Hi, we need a new model for our school construction kit: a motorized toy dog that pupils build from bricks and beams. It stands on its four legs and needn't walk. When switched on, it nods its eyes, snaps its mouth and wags its tail, forward or in reverse. Teachers want mechanisms that children can see working. It's for dry classrooms, ages 8 and up, and a class should build one in a 45-minute lesson without tools or glue. We expect 100,000 a year. It's a mid-priced kit, so cost matters, but parts must survive many classes. We run our own lines and make our own tooling, and most pieces will go into later kits too.

It has to fit our system: 8 mm pitch, 4.9 mm round holes, cross axles 4.7 mm over the tips with 1.8 mm arms, studs 4.8 mm across and 1.7 mm high, bricks 9.6 mm and plates 3.2 mm high. Schools stock AA cells, so use those; the supply is 9 V and the dog draws 2.8 W when working. For the storage tray, keep it within 330 mm long, 110 mm wide and 230 mm high in any position, and under 450 g with cells. The eyes should move at least 7 mm, the tip of the mouth 35 mm and the tail 50 degrees, with at least 25 bites a minute.

Children will hold the tail, clamp the mouth and put a cell in backwards. Nothing should break or get hot, and EN 71 and EN 62115 apply. Anything electric must be usable in other models, so it needs our standard connections.

---

## What the brief asks of the drive

The loads are small. I allow 25 g for the upper jaw and 15 g for the tail, both to be weighed.

- Jaw: 0.25 N at the link's peg, on a 16 mm crank, is about 4 mN·m.
- Tail: 0.15 N at 50 mm, leaning 65° back, is 7 mN·m. Over a 36 mm lever and a 16 mm crank that is about 3 mN·m.
- Eyes: only their own weight.

The hard cases are a child's hand on a moving part, and fitting everything on an 8 mm grid.

## One motor, one worm, two directions

| Choice | Taken | Alternative | Why it loses |
|---|---|---|---|
| Motors | one | one per function | three leads and sockets for loads of a few mN·m |
| Main reduction | worm on 24-tooth gears, 24:1 | 8/24-tooth spur pairs | needs three pairs (27:1) and more axles, and a hand on the jaw could drive it backwards |
| Eyes | cams, falling by weight | cranks | a link and pins for each eye, and lifting an eye by hand loads the train |
| Tail drive | round belt | gears | gears don't slip when a child holds the tail |
| Cells | two rows, three high | three abreast, two high | the middle cells can't come out at the sides |

The motor stands upright in the neck. Its worm runs between two crown gears, each 16 mm away (12 + 4 mm pitch radii). The rear one turns the cam shaft. The front one drives two spur gears, and these drive the jaw and the belts.

A 130-size can motor gives about 2 mN·m at 6,000 rpm. Two planetary stages of 1 + 33/9 make 21.8:1. At 83% efficiency that is 36 mN·m at 275 rpm.

The worm's lead angle is atan(π/(2π × 4)) = 7.1°. With a friction coefficient of 0.2 it is about 36% efficient and holds the train when the power is off. A crown gear gets 0.036 × 24 × 0.36 = 0.31 N·m at 11.5 rpm. The 3:1 step to the jaw crank leaves at most 0.1 N·m at 34 rpm, against the 4 mN·m asked.

## Three movements

**Eyes.** Each eye hangs on a cross axle that stands on two cams side by side; a second axle stops it turning. Both slide in holed bricks on the motor's stud base. The lift is 8.3 mm. Flanks of 20 mm radius meet the rod at 34° at most, whichever way the motor runs.

**Mouth.** Two cranks push two bent links, pegged 72 mm from the jaw's hinge. The jaw swings from about 17° up to 16° down, which moves its tip, 80 mm out, by 45 mm.

**Tail.** The pulleys stand 33 mm apart on a diagonal of the grid, a distance that suits a belt but no pair of 8- and 24-tooth gears. The belt is stretched 17% (115.5 mm of path on a 98.6 mm belt) and steps down 3:1. A 112 mm link swings the tail from 1° to 65° back.

## The battery box is the body

Six AA cells in series give 9 V. The box has a block of pin holes at each end, and the legs pin on there, 80 mm apart, so the box itself joins the front and rear legs. The 138 g of cells sit 66 mm behind the front toes, a moment of 9,100 g·mm. Even with all 25 g of the jaw at its tip, 88 mm ahead of the toes, it pulls the other way with only 2,200 g·mm.

Two shoulders, 6.4 mm apart, let a cell's plus nub through to its contact but stop the wider minus cap. As drawn, a reversed cell makes no circuit.

The switch reverses the motor or cuts both its poles. A keyed plug on four studs feeds a flat four-core lead that loops up to the motor. A stop moulded on the lead takes any pull there; at the plug, a tooth bites into it.

A resettable fuse that holds 0.75 A covers a shorted socket. A thermal switch lies on the motor can. It opens at 72 ± 5 °C whatever the current, before ABS softens at about 90 °C. A thermistor that holds 0.4 A at 23 °C, enough for the working 0.31 A, would trip late: a stall on part-used cells draws an estimated 0.46 A through it, barely above its 0.44 A trip at 70 °C. The switch may open from 67 °C, so a long run at 0.31 A has to be tested.

## Materials and processes

At 100,000 kits a year, with nearly every shape used several times or in later kits, moulds pay for themselves.

| Pieces | Material | Process | What it asks of the shape |
|---|---|---|---|
| Beams, bricks, connectors, cams, housings | ABS | injection moulding | 0.6° draft; beams hollowed from both faces to 1.1 mm walls and a 1.8 mm web |
| Cross axles, crown and spur gears, planets | acetal | injection moulding | axles part along their length |
| Pins, bushes, cranks, worm, pinions, other gearbox gears | PA6 | injection moulding | slots and slits that let pins and bushes spring |
| Lead stop | PVC | moulded on the lead | the mould closes on the lead |
| Cell clips, socket and plug contacts | stainless spring steel 301, nickel-plated | stamping | inner bend radius four times the thickness |
| Switch board | FR4 | etched board | two pegs locate it |

Acetal axles run in ABS holes, and the nylon worm runs on acetal, so most sliding pairs are of unlike plastics. Cross holes have 0.06 mm of play and grip the axle only on small lands. This keeps the hand force low, and wear can be tuned out on four small spots of the mould. The worm has no lands, since it must slide on its axle.

Bought parts are the can motor, thermal switch, capacitor, slide switch, the board's fuse and lamp (neither is in the model yet), the lead, belts, screws and cells.

## Building and servicing it

The factory closes the gearmotor, the battery box and the plug; these hold the only screws, solder and weld. Pupils then:

1. pin the right legs to the box and build the head from right to left, pushing gears on their axles before the left wall closes it, then add the left legs and the feet;
2. plug the motor on two pins and the worm's axle;
3. add the eye guide, cams and eyes, then the jaw with its cranks in phase;
4. hang the tail, stretch the belts on, add the tail's cranks and links, and plug in the lead.

The battery covers slide down by thumb. Belts come off over the open ends of their axles, once the cranks and links are off.

## Check against the brief

| Target | Result |
|---|---|
| 330 mm long | met: 296 mm, jaw level and tail fully back |
| 110 mm wide | met as drawn: 94 mm over the eyes; to be checked again with the jaw's clutch, which may add 15 mm at most |
| 230 mm high | met: about 203 mm at the lead's loop; the eyes reach 175 mm |
| 450 g | to be weighed: estimated at 385 g |
| Eyes 7 mm, mouth 35 mm, tail 50° | met: 8.3 mm, 45 mm, 64° |
| 25 bites a minute | met: 34 at rated load |
| 9 V, 2.8 W | met: six cells, 0.31 A |
| System fit, units usable elsewhere | met: 8 mm pitch, 4.9 mm holes, axles 4.7 mm with 1.8 mm arms, studs 4.8 × 1.7 mm, bricks 9.6 mm and plates 3.2 mm high; pin holes on both units, studs on the box and stud sockets on the motor |
| Mechanisms in sight | met: cams, belts, cranks and links work outside the head's walls |
| Reversed cell | met only as drawn: stopped 0.3 mm short of its contact, which the clip's forming must hold; the tolerance of its bends has to be worked out |
| No heat when held | to be tested: the can may reach 77 °C before its switch opens, and if the shell gets hot, the switch must open sooner |
| Nothing breaks when held | missed on paper: a clamped mouth can overload gear teeth at a stall, and 20 N on a rising eye the cam axle; a held tail should slip the belts, at a force not yet worked out |
| Parts survive many classes | not shown: I have to ask how many builds, then cycle pins, axle holes and belts that often |
| 45-minute build, no tools | no tools: met; time to be tested with a class: about 180 pieces leave 15 s each, so pupils must build head, eyes and tail side by side |
| EN 71, EN 62115 | to be tested |
| Mid price | not costed; 60 moulded shapes is a large tooling bill, which has to be spread over this and later kits and priced before release |

Weak spots:

- **Clamped mouth.** Nothing slips between motor and jaw. At the motor's 0.11 N·m stall, a crown tooth sees 0.95 N·m / 12 mm = 79 N. If one tooth takes it all, that is 79/(3.2 × 1 × 0.34) = 73 MPa, above acetal's yield of about 65 MPa. The jaw's 8-tooth nylon pinion is worse off: the same 79 N at a tooth's tip, 1.8 mm above a root 1.2 mm thick, is 6 × 79 × 1.8/(3.8 × 1.2²) = 156 MPa. The cranks then push with about 20 N at mid-stroke and more near its ends, so finger pinching needs testing too. A slip clutch between the pinion and the jaw's axle must cap both: at 40 mN·m, ten times the load, it leaves 40/4 = 10 N on a tooth and 40/16 = 2.5 N at the cranks in mid-stroke. It may widen the head.
- **Eye pressed down hard.** The cam axle reaches acetal's shear yield, near 38 MPa, at 38 × 14.8/1.8 = 310 mN·m, where 14.8 mm⁴ is the cross section's torsion constant. With a lever of about 16 mm at the cam, its friction of 0.2 included, that takes only 19 N on one eye as it rises, and less with friction in the rod's guide. The rear crown gear must slip on this axle at 150 mN·m, about half its limit.
- **Long stall.** The thermal switch closes again as the can cools, so a dog that is left on starts again by itself. This is not solved yet: a small heater across the switch's contacts, to keep it open until the dog is switched off, has to be worked out.

The model that follows still has the rigid drive: the grip and the room of the jaw's clutch and of the slipping crown gear have to be worked out. Before release both must be built in, and then the mouth clamped, the tail held, the eyes pressed, the pinch near the ends of the bite measured, and the motor stalled on fresh and part-used cells.

design.py (build123d, millimetres) builds the pieces and their assembly, and ends with product, the parts list, where each made piece names the folder of its shop programs. Its other words: bodies: what moves as one, the first standing still; joins: how the copies of a body hold; joints: a tree, each at 0 in the pose drawn; stops: copies that meet at the end of a range; loops: pins that close a linkage; couples: gears, screws, belts and cables; followers: pushed along until they touch; cables: drawn only; order: each copy with the way it comes from, and how far; show: about six seconds of the product at work; yearly: how many are made in a year; spec: the ratings, loads, sizes and flows of such a product; drives: what moves each axis. Part 1 of 3:

FILE: design.py
"""Motorized brick dog: one gearmotor works the eyes, the upper jaw and the tail of a dog built from a school beam kit.

x runs from the nose to the tail, with zero at the front legs; the dog's left side is -y.
"""

from itertools import pairwise
from math import acos, asin, atan2, cos, degrees, pi, radians, sin, sqrt, tan

from build123d import *


# ---------------------------------------------------------------- sizes

# The building system: 8 mm pin-and-beam standard
PITCH = 8
PLAY = 0.2  # between neighbouring pieces, and of a shaft in its hole
GRIP = 0.04  # interference of pin ribs and studs; their cavities are tuned to 0.01, as for all such bricks
DRAFT = 0.6
LEAD_IN = 0.3
BEAM_W, BEAM_T, HALF_T = 7.4, PITCH - PLAY, PITCH / 2 - PLAY
HOLE_D, SINK_D, SINK = 4.9, 6.1, 0.8
RING_D, WEB, SLIT = 7, 1.8, 1
BEAM_WALL = 1.1  # the least that fills
BEND = degrees(atan2(4, 3))  # the bend of a 3-4-5 triangle keeps both ends on the grid
SLOT_L = 8
GUSSET, GUSSET_SINK = 15, 1
AXLE_D, AXLE_ARM, AXLE_POINT = HOLE_D - PLAY, 1.8, 0.6
AXLE_NOTCH, AXLE_NOTCH_W, AXLE_NOTCH_D = 2.8, 0.8, 3.7  # from each end of the shortest axle, for a fingernail
CROSS_PLAY = 0.06  # of an axle's flanks and tips in a cross hole
CROSS_ARM, CROSS_D = AXLE_ARM + CROSS_PLAY, AXLE_D + CROSS_PLAY
LAND_GRIP, LAND_L, LAND_W = 0.03, 1.2, 0.6  # four short, narrow lands grip an axle's tips: it slides under 10 to 30 N
NYLON_GRIP = 0.06  # of a nylon hub's lands as moulded; it is conditioned before packing, and swells until half of this is left
SOCKET_LAND_L = 2.2  # in a blind socket, where the axle's point takes 0.7 of them
CROSS_STRAIGHT = 5.6  # the length of a cross hole that has no draft
TUBE_D, SOCKET = 7.2, 7.9
CROSS_POCKET, CROSS_POCKET_X, SLIM_EYE_R = (1, 5.4), 3.8, 3.25

# Pins and bushes
PIN_BORE, PIN_SLOT, PIN_SLOT_L, SHORT_SLOT_L = 3, 1.6, 6, 5.3  # a thumb snaps a pin in with about 20 N
COLLAR_D, LIP, LIP_L, LIP_RAMP, RIB_W = 5.9, 0.4, 0.85, 0.25, 0.8
FLANGE, WAIST_D, BUSH_SLIT_L = 1, 6.2, 4
BELT_D, GROOVE_R, SMALL_PULLEY_R = 1.6, 1, 3.8
BELT_BITE = 0.03  # the stretched belt flattens in its grooves

# Bricks and plates: 8 mm stud standard
STUD_D, STUD_H = 4.8, 1.7
STUD_BORE = (2.4, 3.1)  # narrows downward so that the stud's wall fills
BRICK_H, PLATE_H, BRICK_TOP, BRICK_HOLE_Z = 9.6, 3.2, 1.2, 5.6
BRICK_WALL = (BEAM_T - STUD_D + GRIP) / 2
BRICK_PIN_D = PITCH - STUD_D + 2 * GRIP
BRICK_TUBE_D = PITCH * sqrt(2) - STUD_D + 2 * GRIP
NOTCH_W, NOTCH_H = 3.6, 1.9

# Gears, cams and wheels
MODULE, PRESSURE, ADDENDUM, DEDENDUM, THINNING = 1, 20, 0.8, 1.05, 0.09
SPUR_TEETH, PINION_TEETH = 24, 8
GEAR_RIM_R, GEAR_SINK = 9.7, 1
CROWN_DISH, CROWN_ADDENDUM = [(9.6, -0.2), (12.1, 2.6)], 0.6
WORM_R, WORM_TIP_R, WORM_ROOT_R, WORM_THREAD = 4, 4.9, 3, 1.2
WORM_L = 2 * PITCH - PLAY
CAM_BASE_R, CAM_NOSE_R, CAM_LIFT, CAM_FLANK_R, CAM_RIM = 7.7, 3.7, 8.3, 20, 1.1  # the flanks meet an eye's rod at 34 degrees at most, either way round
CAM_HOLES = (-4, 0, 4, 12)
CRANK_THROW, CRANK_BOSS_D = 2 * PITCH, 6.8
PULLEY_D, PULLEY_R, PULLEY_HOLES, PULLEY_SLIT_L = 24, 3 * SMALL_PULLEY_R, 6, 10
RIM_W = 20
RIM_OUTSIDE = [(15.2, 0), (15.2, 1.3), (14, 1.6), (14, 3), (15.2, 3.3), (15.2, 4.5), (12.9, 5), (11.8, 7)]
RIM_INSIDE = [(13.7, 0), (12.8, 1), (12.7, 3.8), (11.6, 4.4), (10.6, 6.6), (10.5, 9.4)]
RIM_RIB_R, RIM_RIB_T = 14.6, 1.1
RIM_RING_D, RIM_RING_BORE, RIM_RING_Z, RIM_HUB_Z = 11.6, 7.4, 5.6, 8.8
RIM_DIMPLES, RIM_DIMPLE_D, RIM_DIMPLE, RIM_LUG_D = 12, 1, 0.5, 2.6
RIM_HOLES, RIM_HOLE_D, RIM_HOLE_R = 6, 3, 8.2

# Gearmotor, from the face of its nose
MOTOR_L, MOTOR_R, MOTOR_BORE_R, MOTOR_WALL = 48, 12, 10.9, 1.1
MOTOR_SPLIT, MOTOR_FLAT, MOTOR_BASE = 18.8, 9.5, 12.8
MOTOR_RIB_R, MOTOR_RIB_TOP, MOTOR_RIB_ROOT, MOTOR_RIB_START, MOTOR_RIB_RAMP = 13.2, 4.8, 8, 6, 2
TONGUE_L, TONGUE_ROOT, TONGUE_TIP = 8, 8.4, 4.6
MOTOR_CHAMFER, MOTOR_TOP, TOP_PANEL, TOP_PANEL_X = 2.4, 1.4, (11, 13, 0.3), 2
WINDOW_H, WINDOW_Z, TAB_W, TAB_T, TAB_L, TAB_SHIFT, BARB = 3.2, 20.4, 2, 1.1, 4.8, 0.5, 0.4
SNAP_ANGLE, RIB_ANGLES, TONGUE_ANGLES = 135, (45, 135, 225, 315), (90, 180, 270)
BASE_POCKET = STUD_H + PLAY / 2
SCREW_SINK_D, SCREW_SINK = 3.4, 1.4
LIP_SLOT = (5.7, 1.2)  # frees the lips of the pin beside the base
MOTOR_SCREW_Z, MOTOR_SCREW_BOSS = 45.2, (5.2, 4.4, 43.7)
MOTOR_SCREW_HOLE_D, MOTOR_PILOT_D = 2, 1.3
LEAD_X, SCOOP_X, SCOOP_W, SCOOP_R, SCOOP = -8.5, -6.7, 9, 1.5, 1.2  # the lead leaves from a scoop in the top
LEAD_STOP_X, LEAD_STOP_R, LEAD_STOP_W, LEAD_STOP_H = -6.4, 10.45, 7.8, 2
SNAP_ROOM, PLATE_FLAT = 0.45, 9.3  # ring gear and motor plate stand back where the nose flexes to snap
PLANET_MODULE, SUN_TEETH, PLANET_TEETH, PLANETS = 0.5, 9, 12, 3
RING_TEETH = SUN_TEETH + 2 * PLANET_TEETH
STAGE = 1 + RING_TEETH / SUN_TEETH
PLANET_ORBIT = PLANET_MODULE * (SUN_TEETH + PLANET_TEETH) / 2
PLANET_W, PLANET_PIN_D, CARRIER_T, CARRIER_R = 2.5, 2, 1.2, 7.4
GATE_WELL_D, GATE_WELL = 4.4, 0.3  # room for the gate scars of the planets, the sun pinion and the output carrier
NOSE_FLOOR, GEAR_FLOOR, PIN_ROOM = PITCH - PLAY / 2, 0.8, 0.15
OUTPUT_Z = NOSE_FLOOR + GEAR_FLOOR + PLAY / 2
STAGE_H = CARRIER_T + PLANET_W + 3 * PLAY / 2
MOTOR_PLATE_Z = OUTPUT_Z + 2 * STAGE_H + PLAY / 2
MOTOR_PLATE_T, MOTOR_KEY = 1.7, (1.2, 7, 2)
CAN_Z = MOTOR_PLATE_Z + MOTOR_PLATE_T
CAN_D, CAN_FLATS, CAN_L, CAN_SHAFT_D = 20, 15, 25, 2  # 130-size can motor
CAN_BOSS_D, CAN_BOSS_L, CAN_BELL_D, CAN_BELL_L, CAN_SHAFT_FLAT = 6.15, 1.7, 10, 2.3, 0.5  # bosses of the FA-130 outline
CAN_END = CAN_Z + CAN_L
BELL_SEAT_Z, CRUSH_RIB = CAN_END + 0.5, (2, 0.6)
TERMINAL, TERMINAL_Y, TERMINAL_Z = (2, 0.8, 2), 1.2, 18
CAPACITOR_D, CAPACITOR_T, CAPACITOR_LEAD = 3.6, 1.4, 3
THERMAL_SWITCH, THERMAL_SWITCH_Z, LEG_D = (5, 8, 2), 7.5, 0.5
# The thermal switch's legs, as (y, z) on the can: one ends on a terminal, the other takes a core of the lead
THERMAL_SWITCH_LEGS = [[(1, 10), (2.3, 12.5), (2.3, 18.5), (TERMINAL_Y + TERMINAL[1] / 2, 18.5)], [(2, 8.5), (3.5, 11), (3.5, 19.5), (2.6, 21)]]
OUTPUT_D, SPIGOT_D, NOSE_CORE_D = 7.3, 1.4, 3.6

# Battery box, from the middle of its underside
BOX_L, BOX_W, BOX_H, BOX_WALL, BOX_TOP_R = 63.8, 31.8, 57, 1.2, 5
BOX_ROW = 13  # height of the lowest hole, which stands on row 4
BLOCK_W, BLOCK_X, BLOCK_END, BLOCK_GAP, BLOCK_WALL = 3 * PITCH - PLAY, 31.1, 43.9, 9.8, 1.3
BLOCK_POCKET_X, BLOCK_POCKET, BLOCK_RIB, BLOCK_RIB_SKEW = (32.4, 36), 5.6, 1.6, 1.5  # slanted ribs stand between the pockets
CELL_D, CELL_L, CELL_NUB_D, CELL_NUB = 14.3, 50.3, 5.1, 1.2  # IEC LR6 (AA)
CELL_X, CELL_Y, CELL_Z, CELL_PITCH = 2.3, 7.4, 8.5, 14.7
CELL_ROWS = [CELL_Z + k * CELL_PITCH for k in range(3)]
SHELF_W, DECK_Z, DECK_W, ACCESS_D = 9.6, 45.4, 23.6, 4.8
CELL_SLOT = 5.4  # in the middle wall, whose edges stop each cell in its place
CLIP_GAP, CLIP_WALL, CLIP_Y, CLIP_FOOT, FOOT_W, STEM_W, BACKING_W = 1, 1.5, 12.3, 4.1, 12.8, 8.4, 17
CLIP_X = CELL_L / 2 + CLIP_GAP
# Two shoulders at each plus end pass an LR6's nub (5.5 at most) but not its minus cap (7 at least)
SHOULDER_X, SHOULDER_GAP, SHOULDER_Y = 23.9, 6.4, (9, 11.5)
MARK, MARK_W, MARK_H, MARK_X, MARK_Z = 2.8, 0.8, 0.3, 18, 5  # the plus and minus sign over each cell's place
KEEPER_Y, KEEPER_W, KEEPER_FOOT = 13.35, 2.4, 12.7  # ribs in the shell's posts shut the clips in
TENON_Y, TENON_L = (12.6, 14.1), 2.4  # under each post of the shell
COVER_W, COVER_TOP, COVER_R = 50.6, 48.2, 3
BAND_H, BAND_R = 10.2, 2
HOOK_T, HOOK_RISE, BAND_HOOK_W, TOP_HOOK_W, DETENT = 1.1, 2.2, 2.4, 6, 0.8
RIDGE_X, RIDGE_Z, RIDGE_PITCH, RIDGE_W, RIDGE_DEEP = 14.3, 42.4, 3, 1.3, 0.3
RIDGE_LENGTHS = (13, 13, 13, 13, 13, 9, 6, 3)
PANEL, PANEL_Z = 12, 28
SWITCH_X, SWITCH_STEP, RECESS_L, RECESS_W, RECESS = 9, 3, 28, 15, 1.2
OVERTRAVEL = 0.3  # the shell stops the slider just past the ends of the switch
SLIDER_L, SLIDER_EYE_Z = RECESS_L - 2 * (SWITCH_STEP + OVERTRAVEL), 5.1
STEM, SLIDER_SLOT_W, SKIRT_Z, SLIDER_BARB = (5, 5, 3), 11.7, 51.2, 0.45
SWITCH_BODY, KNOB, SWITCH_PINS = (16, 7, 3.2), (2.4, 2.4, 3), (4, 4.5)
BOARD_L, BOARD_W, BOARD_T, BOARD_R, BOARD_Z = 60.4, 25.4, 1, 2, 48
BOX_SCREWS, BOSS_D, SCREW_HOLE_D, PILOT_D, PILOT = (-28, 25.2), 4.8, 2.4, 1.7, 6.4
BOARD_PEGS, PEG_D, PEG_SEAT_D = (-5, 19.5), 1.8, 3.2
LAMP_AT, LAMP_D = (-27, 5.6), 2
LEG_HOLE_D, CONTACT_HOLE_D, TAG_HOLE_D = 0.9, 1.4, 1.6

# Stud socket, plug and four-core lead
SOCKET_X, CONTACT_PITCH, CONTACT_W, CONTACT_WINDOW = -16, 2.2, 1.2, (8.6, 3)
CONTACTS = [(k - 1.5) * CONTACT_PITCH for k in range(4)]
SOCKET_RISE = 0.9  # the socket's contacts stand up into the plug, so that the plug's lie sunk
SOCKET_FOOT, SOCKET_PEG_X, SOCKET_PEG_D = (14, 1.5), 5.8, 1.3
KEY_Y, KEY = 7.1, (1.6, 1.6, 1.5)  # on the box; only one of the plug's four sides has a notch for it
PLUG_W, PLUG_WALL, STUD_RIB_W = 2 * PITCH - PLAY, 1.2, 0.6  # eight ribs grip the studs: it comes off with about 20 N
PLUG_NOSE_X, PLUG_NOSE_W, PLUG_LIP, PLUG_RECESS = 12.8, 10.8, (0.8, 8, 2), (5, 0.8, 1.8)
PLUG_ROOM_X, PLUG_BAR_X, PLUG_ROOM_W, PLUG_ROOM_H = (-1.4, 11.2), (6, 7.2), 8.4, 2
PLUG_PEGS, PLUG_PEG_H, TIP_WINDOW_L, ANCHOR_HOLE = [(-5.4, -2.5), (-5.4, 2.5)], 1.5, 2.4, (1, 1.6)
# Ultrasonic weld: two energy directors (width, height) on the cap melt into the base's grooves, which have their section
DIRECTOR, WELD_GROOVE, WELD_X, WELD_Y = (0.6, 0.4), (0.8, 0.15), (-7.2, 12), 4.75
CORE_D = 1.35
LEAD_W = 4 * CORE_D
LEAD_GRIP, LEAD_TOOTH = (LEAD_W + PLAY / 2, CORE_D - 0.15), 0.25  # the plug's halves close on the lead, and a tooth bites into it

# Stamped contacts: the strip's thickness, the flat that stays, then (angle, flat) for each bend from its far end and from its near end
STRIP_T, CLIP_T, BEND_RATIO = 0.15, 0.2, 4
STRIP_R, CLIP_R = BEND_RATIO * STRIP_T, BEND_RATIO * CLIP_T
SOCKET_LEG_L, SOCKET_LEG_Y = 9.9, -1.2
SOCKET_FORM = (STRIP_T, SOCKET_LEG_L, [(90, 1.8)], [])
PLUG_LEAF_L = 9.1  # 6 of it spring, and the tip is drawn 0.6 into the socket's contact: 0.5 N
PLUG_FORM = (STRIP_T, PLUG_LEAF_L, [(-90, 1.55), (-105, 0.3)], [(-90, 0.8)])
# A cell's clip is a hairpin spring: its finger presses the cell, and its heel the wall behind. Both stand at the same y.
# The finger lies 0.3 behind the plus shoulders, and gives 0.8 N on the shortest LR6 and 5 N at most on the longest
CLIP_W, CLIP_BACK, CLIP_SLIT, FINGER = 6, 3.8, 0.5, [(166, 6.8), (25, 0.4)]
CLIP_FORM = (CLIP_T, CLIP_BACK, FINGER, [(-25, 2.1), (50, 0.3)])
LINK_FORM = (CLIP_T, CLIP_BACK, FINGER, [(-25, 1.95), (25 + DRAFT, 14)])  # its heel runs on across the box, under the end clip's
END_FORM = (CLIP_T, CLIP_BACK, FINGER, [(-25, 1.7), (50, 0.3)])
CLIP_EAR, TAG_X, TAG_W, TAG_L = 7.5, 1.7, 1.4, 12.1  # from the finger's middle; the tag's x is along the back
# Each clip's form, its two edges, its fingers, and the end of its solder tag
CLIP_SHAPES = {
    "Bridge clip": (CLIP_FORM, (-(CELL_PITCH + CLIP_W) / 2, (CELL_PITCH + CLIP_W) / 2), (-CELL_PITCH / 2, CELL_PITCH / 2), None),
    "Plus clip": (CLIP_FORM, (-CLIP_W / 2, CLIP_W / 2), (0,), -TAG_L),
    "Minus clip": (CLIP_FORM, (-CLIP_W / 2, CLIP_W / 2), (0,), TAG_L),
    "Link clip": (LINK_FORM, (-CLIP_EAR, CLIP_W / 2), (0,), None),
    "End clip": (END_FORM, (-CLIP_W / 2, CLIP_EAR), (0,), None),
}

# Where things stand
LEFT, RIGHT = -1, 1
SIDE = {LEFT: "left", RIGHT: "right"}
ROW = [BEAM_W / 2 + k * PITCH for k in range(15)]
REAR_X, NECK_X, WORM_X = 10 * PITCH, -4 * PITCH, -2 * PITCH
CAM_SHAFT, FRONT_CROWN = (0, ROW[12]), (NECK_X, ROW[12])
FIRST_SPUR, SECOND_SPUR, JAW_CRANK = (NECK_X, ROW[9]), (-7 * PITCH, ROW[9]), (-9 * PITCH, ROW[9])
SMALL_PULLEY, TAIL_CRANK = (NECK_X, ROW[7]), (0, ROW[6])
JAW_HINGE, NECK_TOP, TAIL_PIVOT = (NECK_X, ROW[14]), (0, ROW[14]), (12 * PITCH, ROW[9])
CHIN_X, CHIN_TIP = -8 * PITCH, (-11 * PITCH, ROW[9])
JAW_PEG, TAIL_LINK = 9 * PITCH, 14 * PITCH  # the pegs may also be set 8 or 7 holes from the hinge, for a wider bite
BOX_AT = Vector(REAR_X / 2, 0, ROW[4] - BOX_ROW)
MOTOR_AT = Vector(WORM_X, 0, ROW[14] + PITCH / 2)
EYE_X = WORM_X + MOTOR_BASE + BRICK_H - BRICK_HOLE_Z
CAM_TURN, TAIL_CRANK_ANGLE = -1, -90


# ---------------------------------------------------------------- features that the pieces share

ON_FLOOR = (Align.CENTER, Align.CENTER, Align.MIN)


def radial(radius, angle):
    return Vector(radius * cos(radians(angle)), radius * sin(radians(angle)))


def taper(height):
    return height * tan(radians(DRAFT))


def drafted(outline, height, both=False):
    """An outline raised with draft; with both, to either side of its parting plane."""
    with BuildPart() as body:
        extrude(outline, height, taper=DRAFT)
        if both:
            mirror(about=Plane(outline.faces()[0]))
    return body.part


def turned(profile):
    """A round body about z, from the (radius, z) corners of its section."""
    with BuildPart() as body:
        with BuildSketch(Plane.XZ):
            with BuildLine():
                Polyline(*profile, close=True)
            make_face()
        revolve(axis=Axis.Z)
    return body.part


def cross(arm=CROSS_ARM, across=CROSS_D):
    """The section of the hole for a cross axle, or of the axle."""
    with BuildSketch() as section:
        Rectangle(2 * across, arm)
        Rectangle(arm, 2 * across)
        Circle(across / 2, mode=Mode.INTERSECT)
    return section.sketch


def lands(length, grip):
    """What stays in a cross hole to grip the axle: a low rib, its land, in each of its four tips."""
    with BuildPart() as ribs:
        with PolarLocations(0, 2, angular_range=180):
            Box(PITCH, LAND_W, length)
        Cylinder((AXLE_D - grip) / 2, length, rotation=(0, 0, 45), mode=Mode.SUBTRACT)
    return ribs.part


def cross_hole(land=LAND_L, grip=LAND_GRIP):
    """A cross hole that keys an axle with play, and grips it on the lands at its middle. Slit and nylon hubs, which give more, have longer lands."""
    with BuildPart() as hole:
        extrude(cross(), PITCH, both=True)
        add(lands(land, grip), mode=Mode.SUBTRACT)
    return hole.part


def cross_socket(grip=LAND_GRIP):
    """A blind cross hole, from its mouth on z = 0 inward; it grips on the lands at its bottom."""
    with BuildPart() as hole:
        extrude(cross(), SOCKET)
        with Locations((0, 0, SOCKET)):
            add(lands(2 * SOCKET_LAND_L, grip), mode=Mode.SUBTRACT)
    return hole.part


def flared_cross_hole(grip=LAND_GRIP):
    """A cross hole that the two halves of a mould form: it grips on the lands at its middle and has draft toward both mouths."""
    with BuildPart() as hole:
        extrude(cross(), CROSS_STRAIGHT / 2)
        extrude(cross().moved(Pos(Z=CROSS_STRAIGHT / 2)), PITCH / 2, taper=-2 * DRAFT)
        mirror(about=Plane.XY)
        add(lands(LAND_L, grip), mode=Mode.SUBTRACT)
    return hole.part


def counterbore():
    """Its mouth lies on z = 0 and it reaches to both sides, so that it cuts any face."""
    floor = SINK_D / 2 - SINK / 10
    return turned([(0, -SINK), (floor, -SINK), (SINK_D / 2, 0), (floor, SINK), (0, SINK)])


def pin_hole(length=BEAM_T):
    """The standard pin hole: a counterbore at each mouth takes a pin's collar or its lips."""
    with BuildPart() as hole:
        Cylinder(HOLE_D / 2, length)
        with Locations((0, 0, length / 2), (0, 0, -length / 2)):
            add(counterbore())
    return hole.part


def drafted_pin_hole(depth):
    """A pin hole that one core pin forms, from a face on z = 0 inward."""
    with BuildPart() as hole:
        Cone(HOLE_D / 2 + taper(depth), HOLE_D / 2, depth, align=ON_FLOOR)
        add(counterbore())
    return hole.part


def stud(hollow=False):
    with BuildPart() as body:
        Cylinder(STUD_D / 2, STUD_H, align=ON_FLOOR)
        chamfer(body.edges().sort_by(Axis.Z)[-1], LEAD_IN * 2 / 3)
        if hollow:
            Cone(STUD_BORE[0] / 2, STUD_BORE[1] / 2, STUD_H, align=ON_FLOOR, mode=Mode.SUBTRACT)
    return body.part


def peg(diameter, height):
    with BuildPart() as body:
        Cylinder(diameter / 2, height, align=ON_FLOOR)
        chamfer(body.edges().sort_by(Axis.Z)[-1], LEAD_IN)
    return body.part


def strip(corners, width):
    """A round-ended band through the corners."""
    with BuildSketch() as outline:
        for a, b in pairwise(map(Vector, corners)):
            SlotCenterPoint((a + b) / 2, b, width)
    return outline.sketch


def holes_along(a, b):
    a, b = Vector(a), Vector(b)
    steps = round((b - a).length / PITCH)
    return [a + (b - a) * (k / steps) for k in range(steps + 1)]


def gear_outline(teeth, module, tip=ADDENDUM, root=DEDENDUM, thinning=THINNING):
    """Involute teeth, the first on +x. tip and root are in modules, thinning in mm at the pitch circle."""
    pitch_r = module * teeth / 2
    base_r, tip_r, root_r = pitch_r * cos(radians(PRESSURE)), pitch_r + tip * module, pitch_r - root * module

    def half_angle(radius):
        roll, pressure = acos(min(base_r / radius, 1)), radians(PRESSURE)
        return degrees((pi * module / 2 - thinning) / (2 * pitch_r) + tan(pressure) - pressure - tan(roll) + roll)

    start_r = max(base_r, root_r)
    flank = (start_r, (start_r + tip_r) / 2, tip_r)
    with BuildLine() as tooth:
        for side in (-1, 1):
            ThreePointArc(*(radial(r, side * half_angle(r)) for r in flank))
            if root_r < base_r:
                Line(*(radial(r, side * half_angle(r)) for r in (root_r, base_r)))
        Line(radial(tip_r, -half_angle(tip_r)), radial(tip_r, half_angle(tip_r)))
        Line(radial(root_r, half_angle(root_r)), radial(root_r, 360 / teeth - half_angle(root_r)))
    with BuildSketch() as outline:
        make_face([edge.rotate(Axis.Z, k * 360 / teeth) for k in range(teeth) for edge in tooth.edges()])
    return outline.sketch


# ---------------------------------------------------------------- beams: holes along z, one of them at the origin

L_CORNERS = [(3 * PITCH, 0), (0, 0), (0, PITCH)]
BENT_CORNERS = [Vector(-5 * PITCH, 0), Vector(0, 0), radial(3 * PITCH, BEND)]
DOUBLE_BENT_CORNERS = [(0, 6 * PITCH), (0, 0), (2 * PITCH, -2 * PITCH), (4 * PITCH, -2 * PITCH)]


def beam(corners, cross_ends=(), slotted=None):
    """A beam cored from both faces between its holes. cross_ends: 0 or -1; slotted: the arm that has a slot."""
    corners = [Vector(c) for c in corners]
    arms = list(pairwise(corners))
    spots = corners + [spot for k, arm in enumerate(arms) if k != slotted for spot in holes_along(*arm)[1:-1]]
    ends = [(corners[k], corners[1 if k == 0 else -2] - corners[k]) for k in cross_ends]
    crosses = [Location(at, degrees(atan2(way.Y, way.X))) for at, way in ends]
    slots = [Location((a + b) / 2, degrees(atan2((b - a).Y, (b - a).X))) for k, (a, b) in enumerate(arms) if k == slotted]
    face = Plane.XY.offset(BEAM_T / 2)
    with BuildPart() as part:
        add(drafted(strip(corners, BEAM_W), BEAM_T / 2))
        with BuildSketch(face):
            add(strip(corners, BEAM_W - 2 * BEAM_WALL))
            with Locations(*spots):
                Circle(RING_D / 2, mode=Mode.SUBTRACT)
            for place in slots:
                with Locations(place):
                    SlotCenterToCenter(SLOT_L, RING_D, mode=Mode.SUBTRACT)
        extrude(amount=(WEB - BEAM_T) / 2, taper=DRAFT, mode=Mode.SUBTRACT)
        with Locations(*(spot for spot in spots if all(spot != at for at, _ in ends))):
            add(pin_hole(), mode=Mode.SUBTRACT)
        for place in crosses:
            with Locations(place):
                add(flared_cross_hole(), mode=Mode.SUBTRACT)
            with BuildSketch(face * place):
                Rectangle(PITCH / 2, SLIT + PLAY, align=(Align.MIN, Align.CENTER))
            extrude(amount=(WEB - BEAM_T) / 2, taper=DRAFT, mode=Mode.SUBTRACT)
        for place in slots:
            for width, depth in ((HOLE_D + PLAY / 2, BEAM_T / 2), (SINK_D, SINK)):
                with BuildSketch(face * place):
                    SlotCenterToCenter(SLOT_L, width)
                extrude(amount=-depth, taper=DRAFT, mode=Mode.SUBTRACT)
        mirror(about=Plane.XY)
    return part.part


def straight_beam(holes):
    return beam([(0, 0), ((holes - 1) * PITCH, 0)])


def make_beam_3():
    return straight_beam(3)


def make_beam_5():
    return straight_beam(5)


def make_beam_7():
    return straight_beam(7)


def make_beam_9():
    return straight_beam(9)


def make_beam_15():
    return straight_beam(15)


def make_l_beam():
    return beam(L_CORNERS, cross_ends=[0])


def make_bent_beam():
    return beam(BENT_CORNERS, cross_ends=[0, -1])


def make_double_bent_beam():
    return beam(DOUBLE_BENT_CORNERS, cross_ends=[0, -1], slotted=1)


def make_triangle():
    """Half as thick as a beam: a foot of five holes and a stem of two, with sunk gussets between them."""
    foot, stem = [(-2 * PITCH, 0), (2 * PITCH, 0)], [(0, 0), (0, 2 * PITCH)]
    reach = GUSSET + BEAM_W / 2 - 2 * BEAM_WALL
    with BuildPart() as part:
        with BuildSketch():
            add([strip(foot, BEAM_W), strip(stem, BEAM_W)])
            Polygon((-reach, 0), (reach, 0), (0, reach), align=None)
        extrude(amount=HALF_T / 2, both=True)
        with BuildSketch(Plane.XY.offset(HALF_T / 2), Plane.XY.offset(-HALF_T / 2)):
            Polygon((-GUSSET, 0), (GUSSET, 0), (0, GUSSET), align=None)
            add([strip(foot, BEAM_W), strip(stem, BEAM_W)], mode=Mode.SUBTRACT)
            add([strip(foot, BEAM_W - 2 * BEAM_WALL), strip(stem, BEAM_W - 2 * BEAM_WALL)])
            with Locations(*holes_along(*foot), *holes_along(*stem)[1:]):
                Circle(RING_D / 2, mode=Mode.SUBTRACT)
        extrude(amount=GUSSET_SINK, both=True, mode=Mode.SUBTRACT)
        with Locations(*holes_along(*foot)[1:-1], *holes_along(*stem)[1:]):
            add(pin_hole(HALF_T), mode=Mode.SUBTRACT)
        with Locations(*foot):
            add(cross_hole(), mode=Mode.SUBTRACT)
    return part.part


# ---------------------------------------------------------------- bricks and plates: centred, standing on z = 0


def brick_shell(long, wide, high, hollow_studs=False):
    length, width = long * PITCH - PLAY, wide * PITCH - PLAY
    with BuildSketch() as outside:
        Rectangle(length, width)
    with BuildSketch() as inside:
        Rectangle(length - 2 * BRICK_WALL, width - 2 * BRICK_WALL)
    with BuildPart() as part:
        add(drafted(outside.sketch, high))
        add(drafted(inside.sketch, high - BRICK_TOP), mode=Mode.SUBTRACT)
        with Locations((0, 0, high)), GridLocations(PITCH, PITCH, long, wide):
            add(stud(hollow_studs))
    return part.part


def holed_brick(long, hole):
    """A one-stud-wide brick with a hole across it between each two studs."""
    lean = 2 * taper(BRICK_H - BRICK_HOLE_Z)
    tube_r, rise = RING_D / 2 - 2 * lean, BRICK_H - BRICK_HOLE_Z - BRICK_TOP / 2
    with BuildPart() as part:
        add(brick_shell(long, 1, BRICK_H, hollow_studs=True))
        with BuildSketch(Plane.XZ):
            with Locations((0, BRICK_HOLE_Z)), GridLocations(PITCH, 1, long - 1, 1):
                Circle(tube_r)
                Polygon((-tube_r, 0), (tube_r, 0), (tube_r + lean, rise), (-tube_r - lean, rise), align=None)
        extrude(amount=BEAM_T / 2 - BRICK_WALL / 2, both=True)
        with GridLocations(PITCH, 1, long - 1, 1):
            Cylinder(BRICK_PIN_D / 2, BRICK_HOLE_Z, align=ON_FLOOR)
        with Locations((0, 0, BRICK_HOLE_Z)), GridLocations(PITCH, 1, long - 1, 1):
            add(hole, rotation=(90, 0, 0), mode=Mode.SUBTRACT)
    return part.part


def make_holed_brick_8():
    return holed_brick(8, pin_hole())


def make_holed_brick_12():
    return holed_brick(12, pin_hole())


def make_cross_hole_brick():
    return holed_brick(2, cross_hole())


def make_plate_1x2():
    with BuildPart() as part:
        add(brick_shell(2, 1, PLATE_H))
        Cylinder(BRICK_PIN_D / 2, PLATE_H, align=ON_FLOOR)
    return part.part


def make_plate_2x8():
    with BuildPart() as part:
        add(brick_shell(8, 2, PLATE_H))
        with GridLocations(PITCH, 1, 7, 1):
            Cylinder(BRICK_TUBE_D / 2, PLATE_H - BRICK_TOP, align=ON_FLOOR)
            Cylinder(BRICK_TUBE_D / 2 - BEAM_WALL, PLATE_H - BRICK_TOP, align=ON_FLOOR, mode=Mode.SUBTRACT)
    return part.part


def make_round_brick():
    radius = PITCH - PLAY / 2
    with BuildSketch() as outside:
        Circle(radius)
    with BuildSketch() as inside:
        Circle(radius - BRICK_TOP)
    with BuildPart() as part:
        with Locations((0, 0, BRICK_H)), GridLocations(PITCH, PITCH, 2, 2):
            add(stud())
        Cylinder(radius - PLAY, 2 * BRICK_H, align=ON_FLOOR, mode=Mode.INTERSECT)
        add(drafted(outside.sketch, BRICK_H))
        add(drafted(inside.sketch, BRICK_H - BRICK_TOP), mode=Mode.SUBTRACT)
        with PolarLocations(radius, 4, start_angle=45):
            Box(PITCH / 2, NOTCH_W, NOTCH_H, align=ON_FLOOR, mode=Mode.SUBTRACT)
        with GridLocations(PITCH, PITCH, 2, 2):
            Cylinder(STUD_D / 2, NOTCH_H, align=ON_FLOOR, mode=Mode.SUBTRACT)  # the tube presses four studs into these seats
        Cone(BRICK_TUBE_D / 2, BRICK_TUBE_D / 2 + PLAY, BRICK_H - BRICK_TOP, align=ON_FLOOR)
        with Locations((0, 0, BRICK_H / 2)):
            add(flared_cross_hole(), mode=Mode.SUBTRACT)
    return part.part


# ---------------------------------------------------------------- connectors: the eye along z, the arms along x


def connector(arms, eye):
    """An eye with a cross socket in each arm; arms: +1, -1 or both."""
    reach = 1.5 * PITCH - PLAY / 2
    with BuildSketch() as ring:
        Circle(BEAM_W / 2)
    with BuildPart() as part:
        add(drafted(ring.sketch, BEAM_T / 2, both=True))
        for way in arms:
            with Locations(Location((way * reach / 2, 0), (0, 90, 0))):
                Cylinder(TUBE_D / 2, reach, rotation=(0, 0, 45))
            with Locations(Location((way * reach, 0), (0, -90 * way, 0))):
                add(cross_socket(), mode=Mode.SUBTRACT)
        add(eye, mode=Mode.SUBTRACT)
    return part.part


def make_straight_connector():
    return connector((-1, 1), pin_hole())


def make_elbow_connector():
    return connector((1,), flared_cross_hole())


def cross_block(holes, eye_r):
    """A block with a hole at each pitch: X is a cross hole along y, O a pin hole along z. A slim eye clears a crown gear."""
    half, last = BEAM_T / 2, (len(holes) - 1) * PITCH
    eyes = [k * PITCH for k, kind in enumerate(holes) if kind == "X"]
    with BuildSketch() as plan:
        add(strip([(0, 0), (last, 0)], BEAM_T))
        with Locations(*((x, 0) for x in eyes)):
            Rectangle(BEAM_T + PITCH / 4, BEAM_T)
    with BuildPart() as part:
        add(drafted(plan.sketch, half, both=True))
        with BuildSketch(Plane.XZ):
            with Locations(*((x, 0) for x in eyes)):
                Circle(eye_r)
            end = last + PITCH * (holes[-1] == "O")
            side = [(0, eye_r), (PITCH / 3, eye_r), (PITCH / 2 + PLAY, half), (end, half)]
            Polygon(*((x, -z) for x, z in side), *reversed(side), align=None)
        extrude(amount=PITCH, both=True, mode=Mode.INTERSECT)
        for k, kind in enumerate(holes):
            with Locations((k * PITCH, 0)):
                add(pin_hole() if kind == "O" else cross_hole(), rotation=(90 * (kind == "X"), 0, 0), mode=Mode.SUBTRACT)
        for x in eyes:
            with Locations(*((abs(x - CROSS_POCKET_X), 0, z) for z in (half, -half))):
                Box(*CROSS_POCKET, BEAM_T - WEB, mode=Mode.SUBTRACT)
    return part.part


def make_short_cross_block():
    return cross_block("XO", SLIM_EYE_R)


def make_long_cross_block():
    return cross_block("XOO", SLIM_EYE_R)


def make_double_cross_block():
    return cross_block("XOX", BEAM_T / 2)


def make_axle_sleeve():
    with BuildPart() as part:
        Cylinder(BEAM_W / 2, 2 * PITCH - PLAY)
        chamfer(part.edges().filter_by(GeomType.CIRCLE), LEAD_IN)
        add(cross_hole(2 * SOCKET_LAND_L), mode=Mode.SUBTRACT)
    return part.part


# ---------------------------------------------------------------- axles, pins and bushes: along z


def axle(modules):
    length = modules * PITCH - PLAY
    with BuildPart() as part:
        Cylinder(AXLE_D / 2, length)
        chamfer(part.edges().filter_by(GeomType.CIRCLE), AXLE_POINT)
        extrude(cross(AXLE_ARM, PITCH), length, both=True, mode=Mode.INTERSECT)
    return part.part


def make_axle_2():
    floor, mouth = AXLE_NOTCH_W / 2 - PLAY, AXLE_NOTCH_W / 2 + PLAY
    notch = turned([(AXLE_NOTCH_D / 2, -floor), (AXLE_D - AXLE_NOTCH_D / 2, -mouth), (AXLE_D - AXLE_NOTCH_D / 2, mouth), (AXLE_NOTCH_D / 2, floor)])
    with BuildPart() as part:
        add(axle(2))
        with Locations(*((0, 0, end * (PITCH - PLAY / 2 - AXLE_NOTCH)) for end in (-1, 1))):
            add(notch, mode=Mode.SUBTRACT)
    return part.part


def make_axle_3():
    return axle(3)


def make_axle_4():
    return axle(4)


def make_axle_5():
    return axle(5)


def make_axle_6():
    return axle(6)


def make_axle_8():
    return axle(8)


def make_axle_10():
    return axle(10)


def pin_end(modules, ribbed, slot_l=PIN_SLOT_L):
    """One end of a pin, up from z = 0: collar, hollow shank, and a slotted tip whose two lips snap into a counterbore."""
    length, radius = modules * PITCH - PLAY / 2, AXLE_D / 2
    root = radius - LIP - PLAY / 4
    lip = turned([(0, 0), (root, 0), (radius, LIP_RAMP), (root, LIP_L), (0, LIP_L)])  # ramped both ways, so that a hand can pull the pin out
    with BuildPart() as part:
        Cylinder(COLLAR_D / 2, SINK, align=ON_FLOOR)
        Cylinder(radius, length, align=ON_FLOOR)
        with Locations((-LIP, 0, length - LIP_L), (LIP, 0, length - LIP_L)):
            add(lip)
        if ribbed:
            with BuildSketch():
                Rectangle(PITCH, RIB_W, rotation=45)
                Rectangle(PITCH, RIB_W, rotation=-45)
                Circle((HOLE_D + GRIP) / 2, mode=Mode.INTERSECT)
            extrude(amount=length - LIP_L - LEAD_IN)
        Cone(PIN_BORE / 2 - taper(length), PIN_BORE / 2, length, align=ON_FLOOR, mode=Mode.SUBTRACT)
        with Locations((0, 0, length)):
            Box(PIN_SLOT, PITCH, 2 * slot_l, mode=Mode.SUBTRACT)
    return part.part


def double_pin(up, down, slot_l=PIN_SLOT_L):
    with BuildPart() as part:
        for modules, turn in ((up, 0), (down, 180)):
            for half in pin_end(modules, ribbed=True, slot_l=slot_l).solids():
                add(half, rotation=(turn, 0, 0))
        with Locations((0, 0, up * PITCH - PLAY / 2)):
            Box(PIN_SLOT, PITCH, 2 * slot_l, mode=Mode.SUBTRACT)  # a short end's slot runs on through the collar
    return part.part


def make_pin():
    return double_pin(1, 1)


def make_long_pin():
    return double_pin(2, 1)


def make_short_pin():
    return double_pin(0.5, 1, SHORT_SLOT_L)


def make_axle_pin():
    """A smooth pin above z = 0, a cross axle below."""
    with BuildPart() as part:
        add(axle(2))
        split(bisect_by=Plane.XY, keep=Keep.BOTTOM)
        add(pin_end(1, ribbed=False))
        Cylinder(PIN_BORE / 2, SINK, align=ON_FLOOR)
    return part.part


def spool():
    """The body of a bush: two flanges on a slit waist, which springs on the axle."""
    half, outer, waist = BEAM_T / 2, BEAM_W / 2, WAIST_D / 2
    side = [(outer, half), (outer, half - FLANGE), (waist, half - FLANGE - LEAD_IN)]
    with BuildPart() as part:
        add(turned([(0, half), *side, *((r, -z) for r, z in reversed(side)), (0, -half)]))
        Box(SLIT, PITCH, BUSH_SLIT_L, mode=Mode.SUBTRACT)
    return part.part


def make_bush():
    with BuildPart() as part:
        add(spool())
        add(cross_hole(BEAM_T, NYLON_GRIP), mode=Mode.SUBTRACT)
        with Locations((0, 0, BEAM_T / 2)), GridLocations(PITCH, PITCH, 2, 2):
            Cylinder(STUD_D / 2, PITCH / 2, mode=Mode.SUBTRACT)  # this flange fits between four studs
    return part.part


def make_bush_pin():
    """A two-module ribbed pin above z = 0, a bush below."""
    with BuildPart() as part:
        with Locations((0, 0, -PITCH / 2)):
            add(spool())
        with Locations((0, 0, -PLAY / 2)):
            Cylinder(COLLAR_D / 2, SINK, align=ON_FLOOR)
        with Locations((0, 0, -SOCKET)):
            add(cross_socket(NYLON_GRIP), mode=Mode.SUBTRACT)
        add(pin_end(2, ribbed=True))
        Cylinder(PIN_BORE / 2, SINK, align=ON_FLOOR)
    return part.part


def grooved_wheel(diameter, belt_r, grip=LAND_GRIP):
    """A half-thick wheel with a groove in which the round belt's centre runs at belt_r."""
    centre = belt_r - BELT_D / 2 + BELT_BITE + GROOVE_R
    mouth = HALF_T / 2 - 2 * LEAD_IN
    with BuildPart() as part:
        with BuildSketch(Plane.XZ):
            Rectangle(diameter / 2, HALF_T, align=(Align.MIN, Align.CENTER))
            with BuildSketch(mode=Mode.SUBTRACT):
                with BuildLine():
                    floor = ThreePointArc(*(Vector(centre, 0) + radial(GROOVE_R, angle) for angle in (130, 180, 230)))
                    Polyline(floor @ 1, (diameter / 2, -mouth), (diameter / 2, mouth), floor @ 0)
                make_face()
        revolve(axis=Axis.Z)
        add(cross_hole(HALF_T, grip), mode=Mode.SUBTRACT)
    return part.part


def make_half_bush():
    return grooved_wheel(BEAM_W, SMALL_PULLEY_R, NYLON_GRIP)


# ---------------------------------------------------------------- gears, cams and wheels: axis along z


def make_pulley():
    with BuildPart() as part:
        add(grooved_wheel(PULLEY_D, PULLEY_R))
        with PolarLocations(PITCH - LEAD_IN, PULLEY_HOLES):
            Cylinder(HOLE_D / 2, PITCH, mode=Mode.SUBTRACT)
        with BuildSketch():
            SlotOverall(PULLEY_SLIT_L, SLIT, rotation=90)
        extrude(amount=HALF_T, both=True, mode=Mode.SUBTRACT)
    return part.part


def make_belt():
    """As stretched over the small pulley, at the origin, and the large one on +x."""
    span = (Vector(TAIL_CRANK) - Vector(SMALL_PULLEY)).length
    leave = 90 + degrees(asin((PULLEY_R - SMALL_PULLEY_R) / span))
    far = Vector(span, 0)
    with BuildPart() as part:
        with BuildLine() as path:
            small = ThreePointArc(*(radial(SMALL_PULLEY_R, angle) for angle in (leave, 180, -leave)))
            large = ThreePointArc(*(far + radial(PULLEY_R, angle) for angle in (-leave, 0, leave)))
            Line(small @ 1, large @ 0)
            Line(large @ 1, small @ 0)
        with BuildSketch(Plane(small @ 0, z_dir=small % 0)):
            Circle(BELT_D / 2)
        sweep(path=Wire([small, *path.edges().filter_by(GeomType.LINE), large]))
    return part.part


def gear_hub():
    with BuildSketch() as hub:
        Circle(RING_D / 2)
    return drafted(hub.sketch, BEAM_T / 2, both=True)


def make_spur_gear():
    with BuildPart() as part:
        extrude(gear_outline(SPUR_TEETH, MODULE), HALF_T / 2, both=True)
        with BuildSketch(Plane.XY.offset(HALF_T / 2), Plane.XY.offset(-HALF_T / 2)):
            Circle(GEAR_RIM_R)
            with GridLocations(PITCH, PITCH, 2, 2):
                Circle(RING_D / 2, mode=Mode.SUBTRACT)
        extrude(amount=GEAR_SINK, both=True, mode=Mode.SUBTRACT)
        add(gear_hub())
        with GridLocations(PITCH, PITCH, 2, 2):
            Cylinder(HOLE_D / 2, PITCH, mode=Mode.SUBTRACT)
        add(flared_cross_hole(), mode=Mode.SUBTRACT)
    return part.part


def make_crown_gear():
    """Spur teeth that stand up round a dished face; the worm runs on their rim."""
    (floor_r, floor_z), (lip_r, lip_z) = CROWN_DISH
    with BuildPart() as part:
        extrude(gear_outline(SPUR_TEETH, MODULE, tip=CROWN_ADDENDUM).moved(Pos(Z=-HALF_T / 2)), HALF_T / 2 + lip_z)
        add(turned([(0, floor_z), (floor_r, floor_z), (lip_r, lip_z), (lip_r, PITCH), (0, PITCH)]), mode=Mode.SUBTRACT)
        add(gear_hub())
        with GridLocations(PITCH, PITCH, 2, 2):
            Cylinder(HOLE_D / 2, PITCH, mode=Mode.SUBTRACT)
        add(flared_cross_hole(), mode=Mode.SUBTRACT)
    return part.part


def make_pinion():
    with BuildPart() as part:
        extrude(gear_outline(PINION_TEETH, MODULE, root=1).rotate(Axis.Z, 180 / PINION_TEETH), BEAM_T / 2, both=True)
        add(flared_cross_hole(NYLON_GRIP), mode=Mode.SUBTRACT)
    return part.part


def make_worm():
    """One right-handed start; at z = 0 its groove faces +x. Its cross hole has no lands: it slides freely on the axle that turns it."""
    lead, slope = pi * MODULE, tan(radians(PRESSURE))
    groove = [(r, (lead - WORM_THREAD) / 2 + (r - WORM_R) * slope) for r in (WORM_ROOT_R, WORM_TIP_R + PLAY)]
    with BuildPart() as turn:
        with BuildLine():
            Helix(lead, lead, WORM_R)
        with BuildSketch(Plane.XZ):
            Polygon(*((r, -z) for r, z in groove), *reversed(groove), align=None)
        sweep(is_frenet=True)
    with BuildPart() as part:
        Cylinder(WORM_TIP_R, WORM_L, rotation=(0, 0, 100))
        chamfer(part.edges().filter_by(GeomType.CIRCLE), WORM_THREAD)
        for k in range(-3, 3):
            with Locations((0, 0, k * lead)):
                add(turn.part, mode=Mode.SUBTRACT)
        extrude(cross(), WORM_L, both=True, mode=Mode.SUBTRACT)
    return part.part

def egg(inset):
    """The cam's outline: base circle, nose on +x, and a flank arc that touches both."""
    nose = Vector(CAM_BASE_R + CAM_LIFT - CAM_NOSE_R, 0)
    a, b = CAM_FLANK_R - CAM_BASE_R, CAM_FLANK_R - CAM_NOSE_R
    x = (a * a - b * b + nose.X**2) / (2 * nose.X)
    centre = Vector(x, -sqrt(a * a - x * x))
    start, end = (centre + (to - centre).normalized() * (CAM_FLANK_R - inset) for to in (Vector(), nose))
    with BuildSketch() as outline:
        with BuildLine():
            ThreePointArc(start, (inset - CAM_BASE_R, 0), (start.X, -start.Y))
            ThreePointArc(end, (nose.X + CAM_NOSE_R - inset, 0), (end.X, -end.Y))
            RadiusArc(start, end, CAM_FLANK_R - inset)
            RadiusArc((end.X, -end.Y), (start.X, -start.Y), CAM_FLANK_R - inset)
        make_face()
    return outline.sketch


def make_cam():
    with BuildPart() as part:
        extrude(egg(0), HALF_T / 2, both=True)
        with BuildSketch(Plane.XY.offset(HALF_T / 2), Plane.XY.offset(-HALF_T / 2)):
            add(egg(CAM_RIM))
            add(strip([(CAM_HOLES[0], 0), (CAM_HOLES[2], 0)], SINK_D + LEAD_IN), mode=Mode.SUBTRACT)
            with Locations((CAM_HOLES[-1], 0)):
                Circle(RING_D / 2, mode=Mode.SUBTRACT)
        extrude(amount=GEAR_SINK, both=True, mode=Mode.SUBTRACT)
        with Locations(*((x, 0) for x in CAM_HOLES)):
            add(cross_hole(), mode=Mode.SUBTRACT)
    return part.part


def make_crank():
    """Boss and arm below z = 0, with two cross holes; a smooth pin above."""
    with BuildSketch(Plane.XY.offset(-PITCH / 4).reverse()) as boss:
        Circle(CRANK_BOSS_D / 2)
    with BuildPart() as part:
        extrude(strip([(0, 0), (CRANK_THROW, 0)], BEAM_W).moved(Pos(Z=-PITCH / 4)), HALF_T / 2, both=True)
        add(drafted(boss.sketch, 3 * PITCH / 4 - PLAY / 2))
        with Locations((0, 0, -PITCH / 2), (PITCH, 0, -PITCH / 4)):
            add(flared_cross_hole(NYLON_GRIP), mode=Mode.SUBTRACT)
        with Locations((CRANK_THROW, 0, -PLAY / 2)):
            Cylinder(COLLAR_D / 2, PLAY, align=ON_FLOOR)
        with Locations((CRANK_THROW, 0)):
            add(pin_end(1, ribbed=False))
            Cylinder(PIN_BORE / 2 - PLAY, 2 * PITCH, mode=Mode.SUBTRACT)
    return part.part


def make_eye_rim():
    """A wheel rim: its open front on z = 0, its cross hole at the back."""
    def both_ends(half):
        return [*half, *((r, RIM_W - z) for r, z in reversed(half))]

    web_z, ring_r = RIM_INSIDE[-1][1], (RIM_RING_D + RIM_RING_BORE) / 4
    with BuildSketch(Plane.XY.offset(RIM_HUB_Z)) as hub:
        Circle(RIM_RING_BORE / 2 + LEAD_IN)
    with BuildPart() as part:
        add(turned([(0, 0), *both_ends(RIM_OUTSIDE), (0, RIM_W)]))
        with Locations((0, 0, RIM_W / 2)), PolarLocations(0, 2, angular_range=180):
            Box(2 * RIM_RIB_R, RIM_RIB_T, RIM_W - 2 * RIM_OUTSIDE[5][1] + 1)
        add(turned([(0, 0), *RIM_INSIDE, (0, web_z)]), mode=Mode.SUBTRACT)
        add(turned([(r, RIM_W - z) for r, z in [(0, 0), *RIM_INSIDE, (0, web_z)]]), mode=Mode.SUBTRACT)
        for x, diameter in ((0, RIM_RING_D), (RIM_RING_D / 2, RIM_LUG_D)):
            with Locations((x, 0, RIM_RING_Z)):
                Cone(diameter / 2, diameter / 2 + PLAY / 2, web_z - RIM_RING_Z, align=ON_FLOOR)
        add(drafted(hub.sketch, BEAM_T + PLAY / 2))
        with Locations((0, 0, RIM_RING_Z)):
            Cone(RIM_RING_BORE / 2, RIM_RING_BORE / 2 - LEAD_IN, RIM_HUB_Z - RIM_RING_Z, align=ON_FLOOR, mode=Mode.SUBTRACT)
            with PolarLocations(ring_r, RIM_DIMPLES, start_angle=180 / RIM_DIMPLES):
                Cylinder(RIM_DIMPLE_D / 2, 2 * RIM_DIMPLE, mode=Mode.SUBTRACT)
        with Locations((0, 0, RIM_W / 2)), PolarLocations(RIM_HOLE_R, RIM_HOLES, start_angle=180 / RIM_HOLES):
            Cylinder(RIM_HOLE_D / 2, PITCH / 2, mode=Mode.SUBTRACT)
        with Locations((0, 0, RIM_HUB_Z + PITCH / 2)):
            add(flared_cross_hole(), mode=Mode.SUBTRACT)
    return part.part


# ---------------------------------------------------------------- gearmotor: axis z, the nose's face on z = 0, the stud base toward +x


def trapezoid(near, near_w, far, far_w):
    """The corners of a shape that is near_w wide at near on its first axis, and far_w wide at far."""
    return [(near, -near_w / 2), (far, -far_w / 2), (far, far_w / 2), (near, near_w / 2)]


def flatted(radius, flat, z, height):
    """A drafted round with a flat toward +x, from z up or down."""
    with BuildSketch() as section:
        Circle(radius)
        with Locations((flat, 0)):
            Rectangle(radius, 2 * radius, align=(Align.MIN, Align.CENTER), mode=Mode.SUBTRACT)
    with BuildPart() as body:
        with Locations((0, 0, z)):
            add(drafted(section.sketch, abs(height)), rotation=(180 * (height < 0), 0, 0))
    return body.part


def motor_barrel(height, rib_length=MOTOR_L):
    """The motor's outside from the split up or down, with four corner ribs that end in a ramp."""
    ramp_start = rib_length - 2 * MOTOR_RIB_RAMP
    ramp_end = rib_length + MOTOR_RIB_RAMP * (MOTOR_R - MOTOR_BORE_R) / (MOTOR_RIB_R - MOTOR_R)
    with BuildSketch() as rib:
        Polygon(*trapezoid(MOTOR_BORE_R, MOTOR_RIB_ROOT, MOTOR_RIB_R, MOTOR_RIB_TOP), align=None)
    with BuildSketch() as limit:
        with Locations((MOTOR_FLAT - PLAY / 2, 0)):
            Rectangle(4 * MOTOR_R, 4 * MOTOR_R, align=(Align.MAX, Align.CENTER))
    with BuildPart() as body:
        for angle in RIB_ANGLES:
            add(drafted(rib.sketch, abs(height)), rotation=(0, 0, angle))
        add(turned([(0, 0), (MOTOR_RIB_R + 1, 0), (MOTOR_RIB_R + 1, ramp_start), (MOTOR_BORE_R, ramp_end), (0, ramp_end)]), mode=Mode.INTERSECT)
        Cone(MOTOR_R, MOTOR_R - taper(abs(height)), abs(height), align=ON_FLOOR)
        add(drafted(limit.sketch, abs(height)), mode=Mode.INTERSECT)
    return Pos(Z=MOTOR_SPLIT) * Rot(X=180 * (height < 0)) * body.part


def tongues(play):
    """The three wedges, out from the axis, in which the shell's tongues reach down into the nose."""
    with BuildPart() as body:
        for angle in TONGUE_ANGLES:
            with BuildSketch(Plane((0, 0, MOTOR_SPLIT), x_dir=(0, 0, -1), z_dir=radial(1, angle)).offset(PITCH)):
                Polygon(*trapezoid(0, TONGUE_ROOT + 2 * play, TONGUE_L + play, TONGUE_TIP + 2 * play), align=None)
            extrude(amount=4 * PITCH)
    return body.part


SNAP_PLACE = Rot(Z=SNAP_ANGLE) * Pos(Y=TAB_SHIFT)
TAB_IN = MOTOR_BORE_R + taper(MOTOR_SPLIT - NOSE_FLOOR)
TAB_OUT = TAB_IN + TAB_T


def snap_window(z, height, reach=PITCH / 2):
    """The room outside the +y snap tab; one wall runs along y, the way of the slide that forms it."""
    half = TAB_W / 2 + PLAY / 2
    with BuildPart() as window:
        with BuildSketch(Plane.XY.offset(z) * SNAP_PLACE):
            Polygon((TAB_OUT, half), (TAB_OUT, -half), (TAB_OUT + reach, -half - reach), (TAB_OUT + reach, half), align=None)
        extrude(amount=height, dir=(0, 0, 1))
    return window.part


def snap_tab():
    barb_r, barb_z, height = TAB_OUT + PLAY / 4 + BARB, WINDOW_Z + PLAY / 2 - MOTOR_SPLIT, TAB_L - PLAY
    with BuildSketch() as root:
        with Locations((TAB_IN, 0)):
            Rectangle(TAB_T, TAB_W, align=(Align.MIN, Align.CENTER))
    with BuildPart() as tab:
        add(drafted(root.sketch, height))
        with BuildSketch(Plane.XZ):
            Polygon((TAB_OUT - PLAY, barb_z), (barb_r, barb_z), (barb_r, barb_z + 1), (TAB_OUT - PLAY, height), align=None)
        extrude(amount=TAB_W / 2 - PLAY / 2, both=True)
    return SNAP_PLACE * Pos(Z=MOTOR_SPLIT) * tab.part


def make_motor_nose():
    """The gear housing, with four pin holes round the output, two snap tabs and the stud base."""
    floor, pocket_z = NOSE_FLOOR, BRICK_WALL + PLAY / 2
    inner_face = MOTOR_FLAT + taper(MOTOR_SPLIT - floor)
    gear_room = flatted(TAB_IN, inner_face, MOTOR_SPLIT, floor - SINK - MOTOR_SPLIT)
    with BuildPart() as lip_rooms:
        with Locations((0, 0, floor)), PolarLocations(PITCH, 4):
            add(counterbore())
        add(gear_room, mode=Mode.INTERSECT)
    with BuildPart() as part:
        add(motor_barrel(-MOTOR_SPLIT, MOTOR_SPLIT - MOTOR_RIB_START))
        with BuildSketch(Plane.XZ):
            inner_side = [(MOTOR_FLAT + taper(MOTOR_L - floor), MOTOR_L), (inner_face, MOTOR_SPLIT), (MOTOR_FLAT - 1 - PLAY, MOTOR_SPLIT)]
            Polygon((MOTOR_FLAT - 1, 0), (MOTOR_BASE, 0), (MOTOR_BASE, MOTOR_L), *inner_side, align=None)
        extrude(amount=PITCH - PLAY / 2, both=True)
        add(flatted(TAB_IN, inner_face, MOTOR_SPLIT, floor - MOTOR_SPLIT), mode=Mode.SUBTRACT)
        add(tongues(PLAY / 2), mode=Mode.SUBTRACT)
        Cone(OUTPUT_D / 2 + PLAY / 2, OUTPUT_D / 2 + PLAY / 2 + taper(floor), floor, align=ON_FLOOR, mode=Mode.SUBTRACT)
        with PolarLocations(PITCH, 4):
            add(drafted_pin_hole(floor), mode=Mode.SUBTRACT)
        add(lip_rooms.part, mode=Mode.SUBTRACT)
        with Locations((PITCH, 0, floor - SINK)):
            Box(PITCH, *LIP_SLOT, align=(Align.MIN, Align.CENTER, Align.MIN), mode=Mode.SUBTRACT)
        with Locations((0, 0, WEB)), PolarLocations(PITCH, 4, start_angle=45):
            Cone(NOSE_CORE_D / 2 - PLAY, NOSE_CORE_D / 2, floor - WEB, align=ON_FLOOR, mode=Mode.SUBTRACT)
        add([snap_tab(), snap_tab().mirror(Plane.XZ)])
        with BuildSketch(Plane((MOTOR_BASE, 0, MOTOR_L / 2), x_dir=(0, 0, 1), z_dir=(-1, 0, 0))):
            Rectangle(MOTOR_L - 2 * pocket_z, 2 * PITCH - PLAY - 2 * BRICK_WALL)
            Rectangle(MOTOR_L, BRICK_PIN_D, mode=Mode.SUBTRACT)
            with GridLocations(PITCH, 1, 5, 1):
                Circle(BRICK_TUBE_D / 2, mode=Mode.SUBTRACT)
        extrude(amount=BASE_POCKET, mode=Mode.SUBTRACT)
        with Locations(Location((MOTOR_BASE, 0, MOTOR_SCREW_Z), (0, 90, 0))):
            CounterBoreHole(MOTOR_SCREW_HOLE_D / 2, SCREW_SINK_D / 2, SCREW_SINK, PITCH / 2)
    return part.part


def bell_seat():
    """A socket under the shell's top centres the can's rear boss; three thin ribs in it crush to take up the can's length."""
    top, bore, rib_z = MOTOR_L - MOTOR_TOP, (CAN_BELL_D + PLAY / 2) / 2, CAN_END + CAN_BELL_L - GRIP
    outer = bore + MOTOR_WALL
    with BuildPart() as seat:
        add(turned([(bore, top), (bore, BELL_SEAT_Z + LEAD_IN), (bore + LEAD_IN, BELL_SEAT_Z), (outer, BELL_SEAT_Z), (outer, top)]))
        with Locations((0, 0, rib_z)), PolarLocations(bore + PLAY, 3):
            Box(*CRUSH_RIB, top - rib_z, align=(Align.MAX, Align.CENTER, Align.MIN))
    return seat.part


def lead_stop_outline(play=0):
    with BuildSketch() as outline:
        Circle(LEAD_STOP_R + play)
        with Locations((LEAD_STOP_X + play, 0)):
            Rectangle(MOTOR_R, LEAD_STOP_W + 2 * play, align=(Align.MAX, Align.CENTER), mode=Mode.INTERSECT)
    return outline.sketch


def lead_section():
    with BuildSketch() as section:
        with Locations((LEAD_X, 0)):
            SlotOverall(LEAD_W, CORE_D, rotation=90)
    return section.sketch


def make_lead_stop():
    """Moulded on the lead, with whose PVC it fuses. It lies between the can and the shell's top, which takes any pull"""
    with BuildPart() as part:
        extrude(lead_stop_outline(), LEAD_STOP_H)
        chamfer(part.edges().group_by(Axis.Z)[-1], LEAD_IN)
        extrude(lead_section(), LEAD_STOP_H, mode=Mode.SUBTRACT)
    return part.part
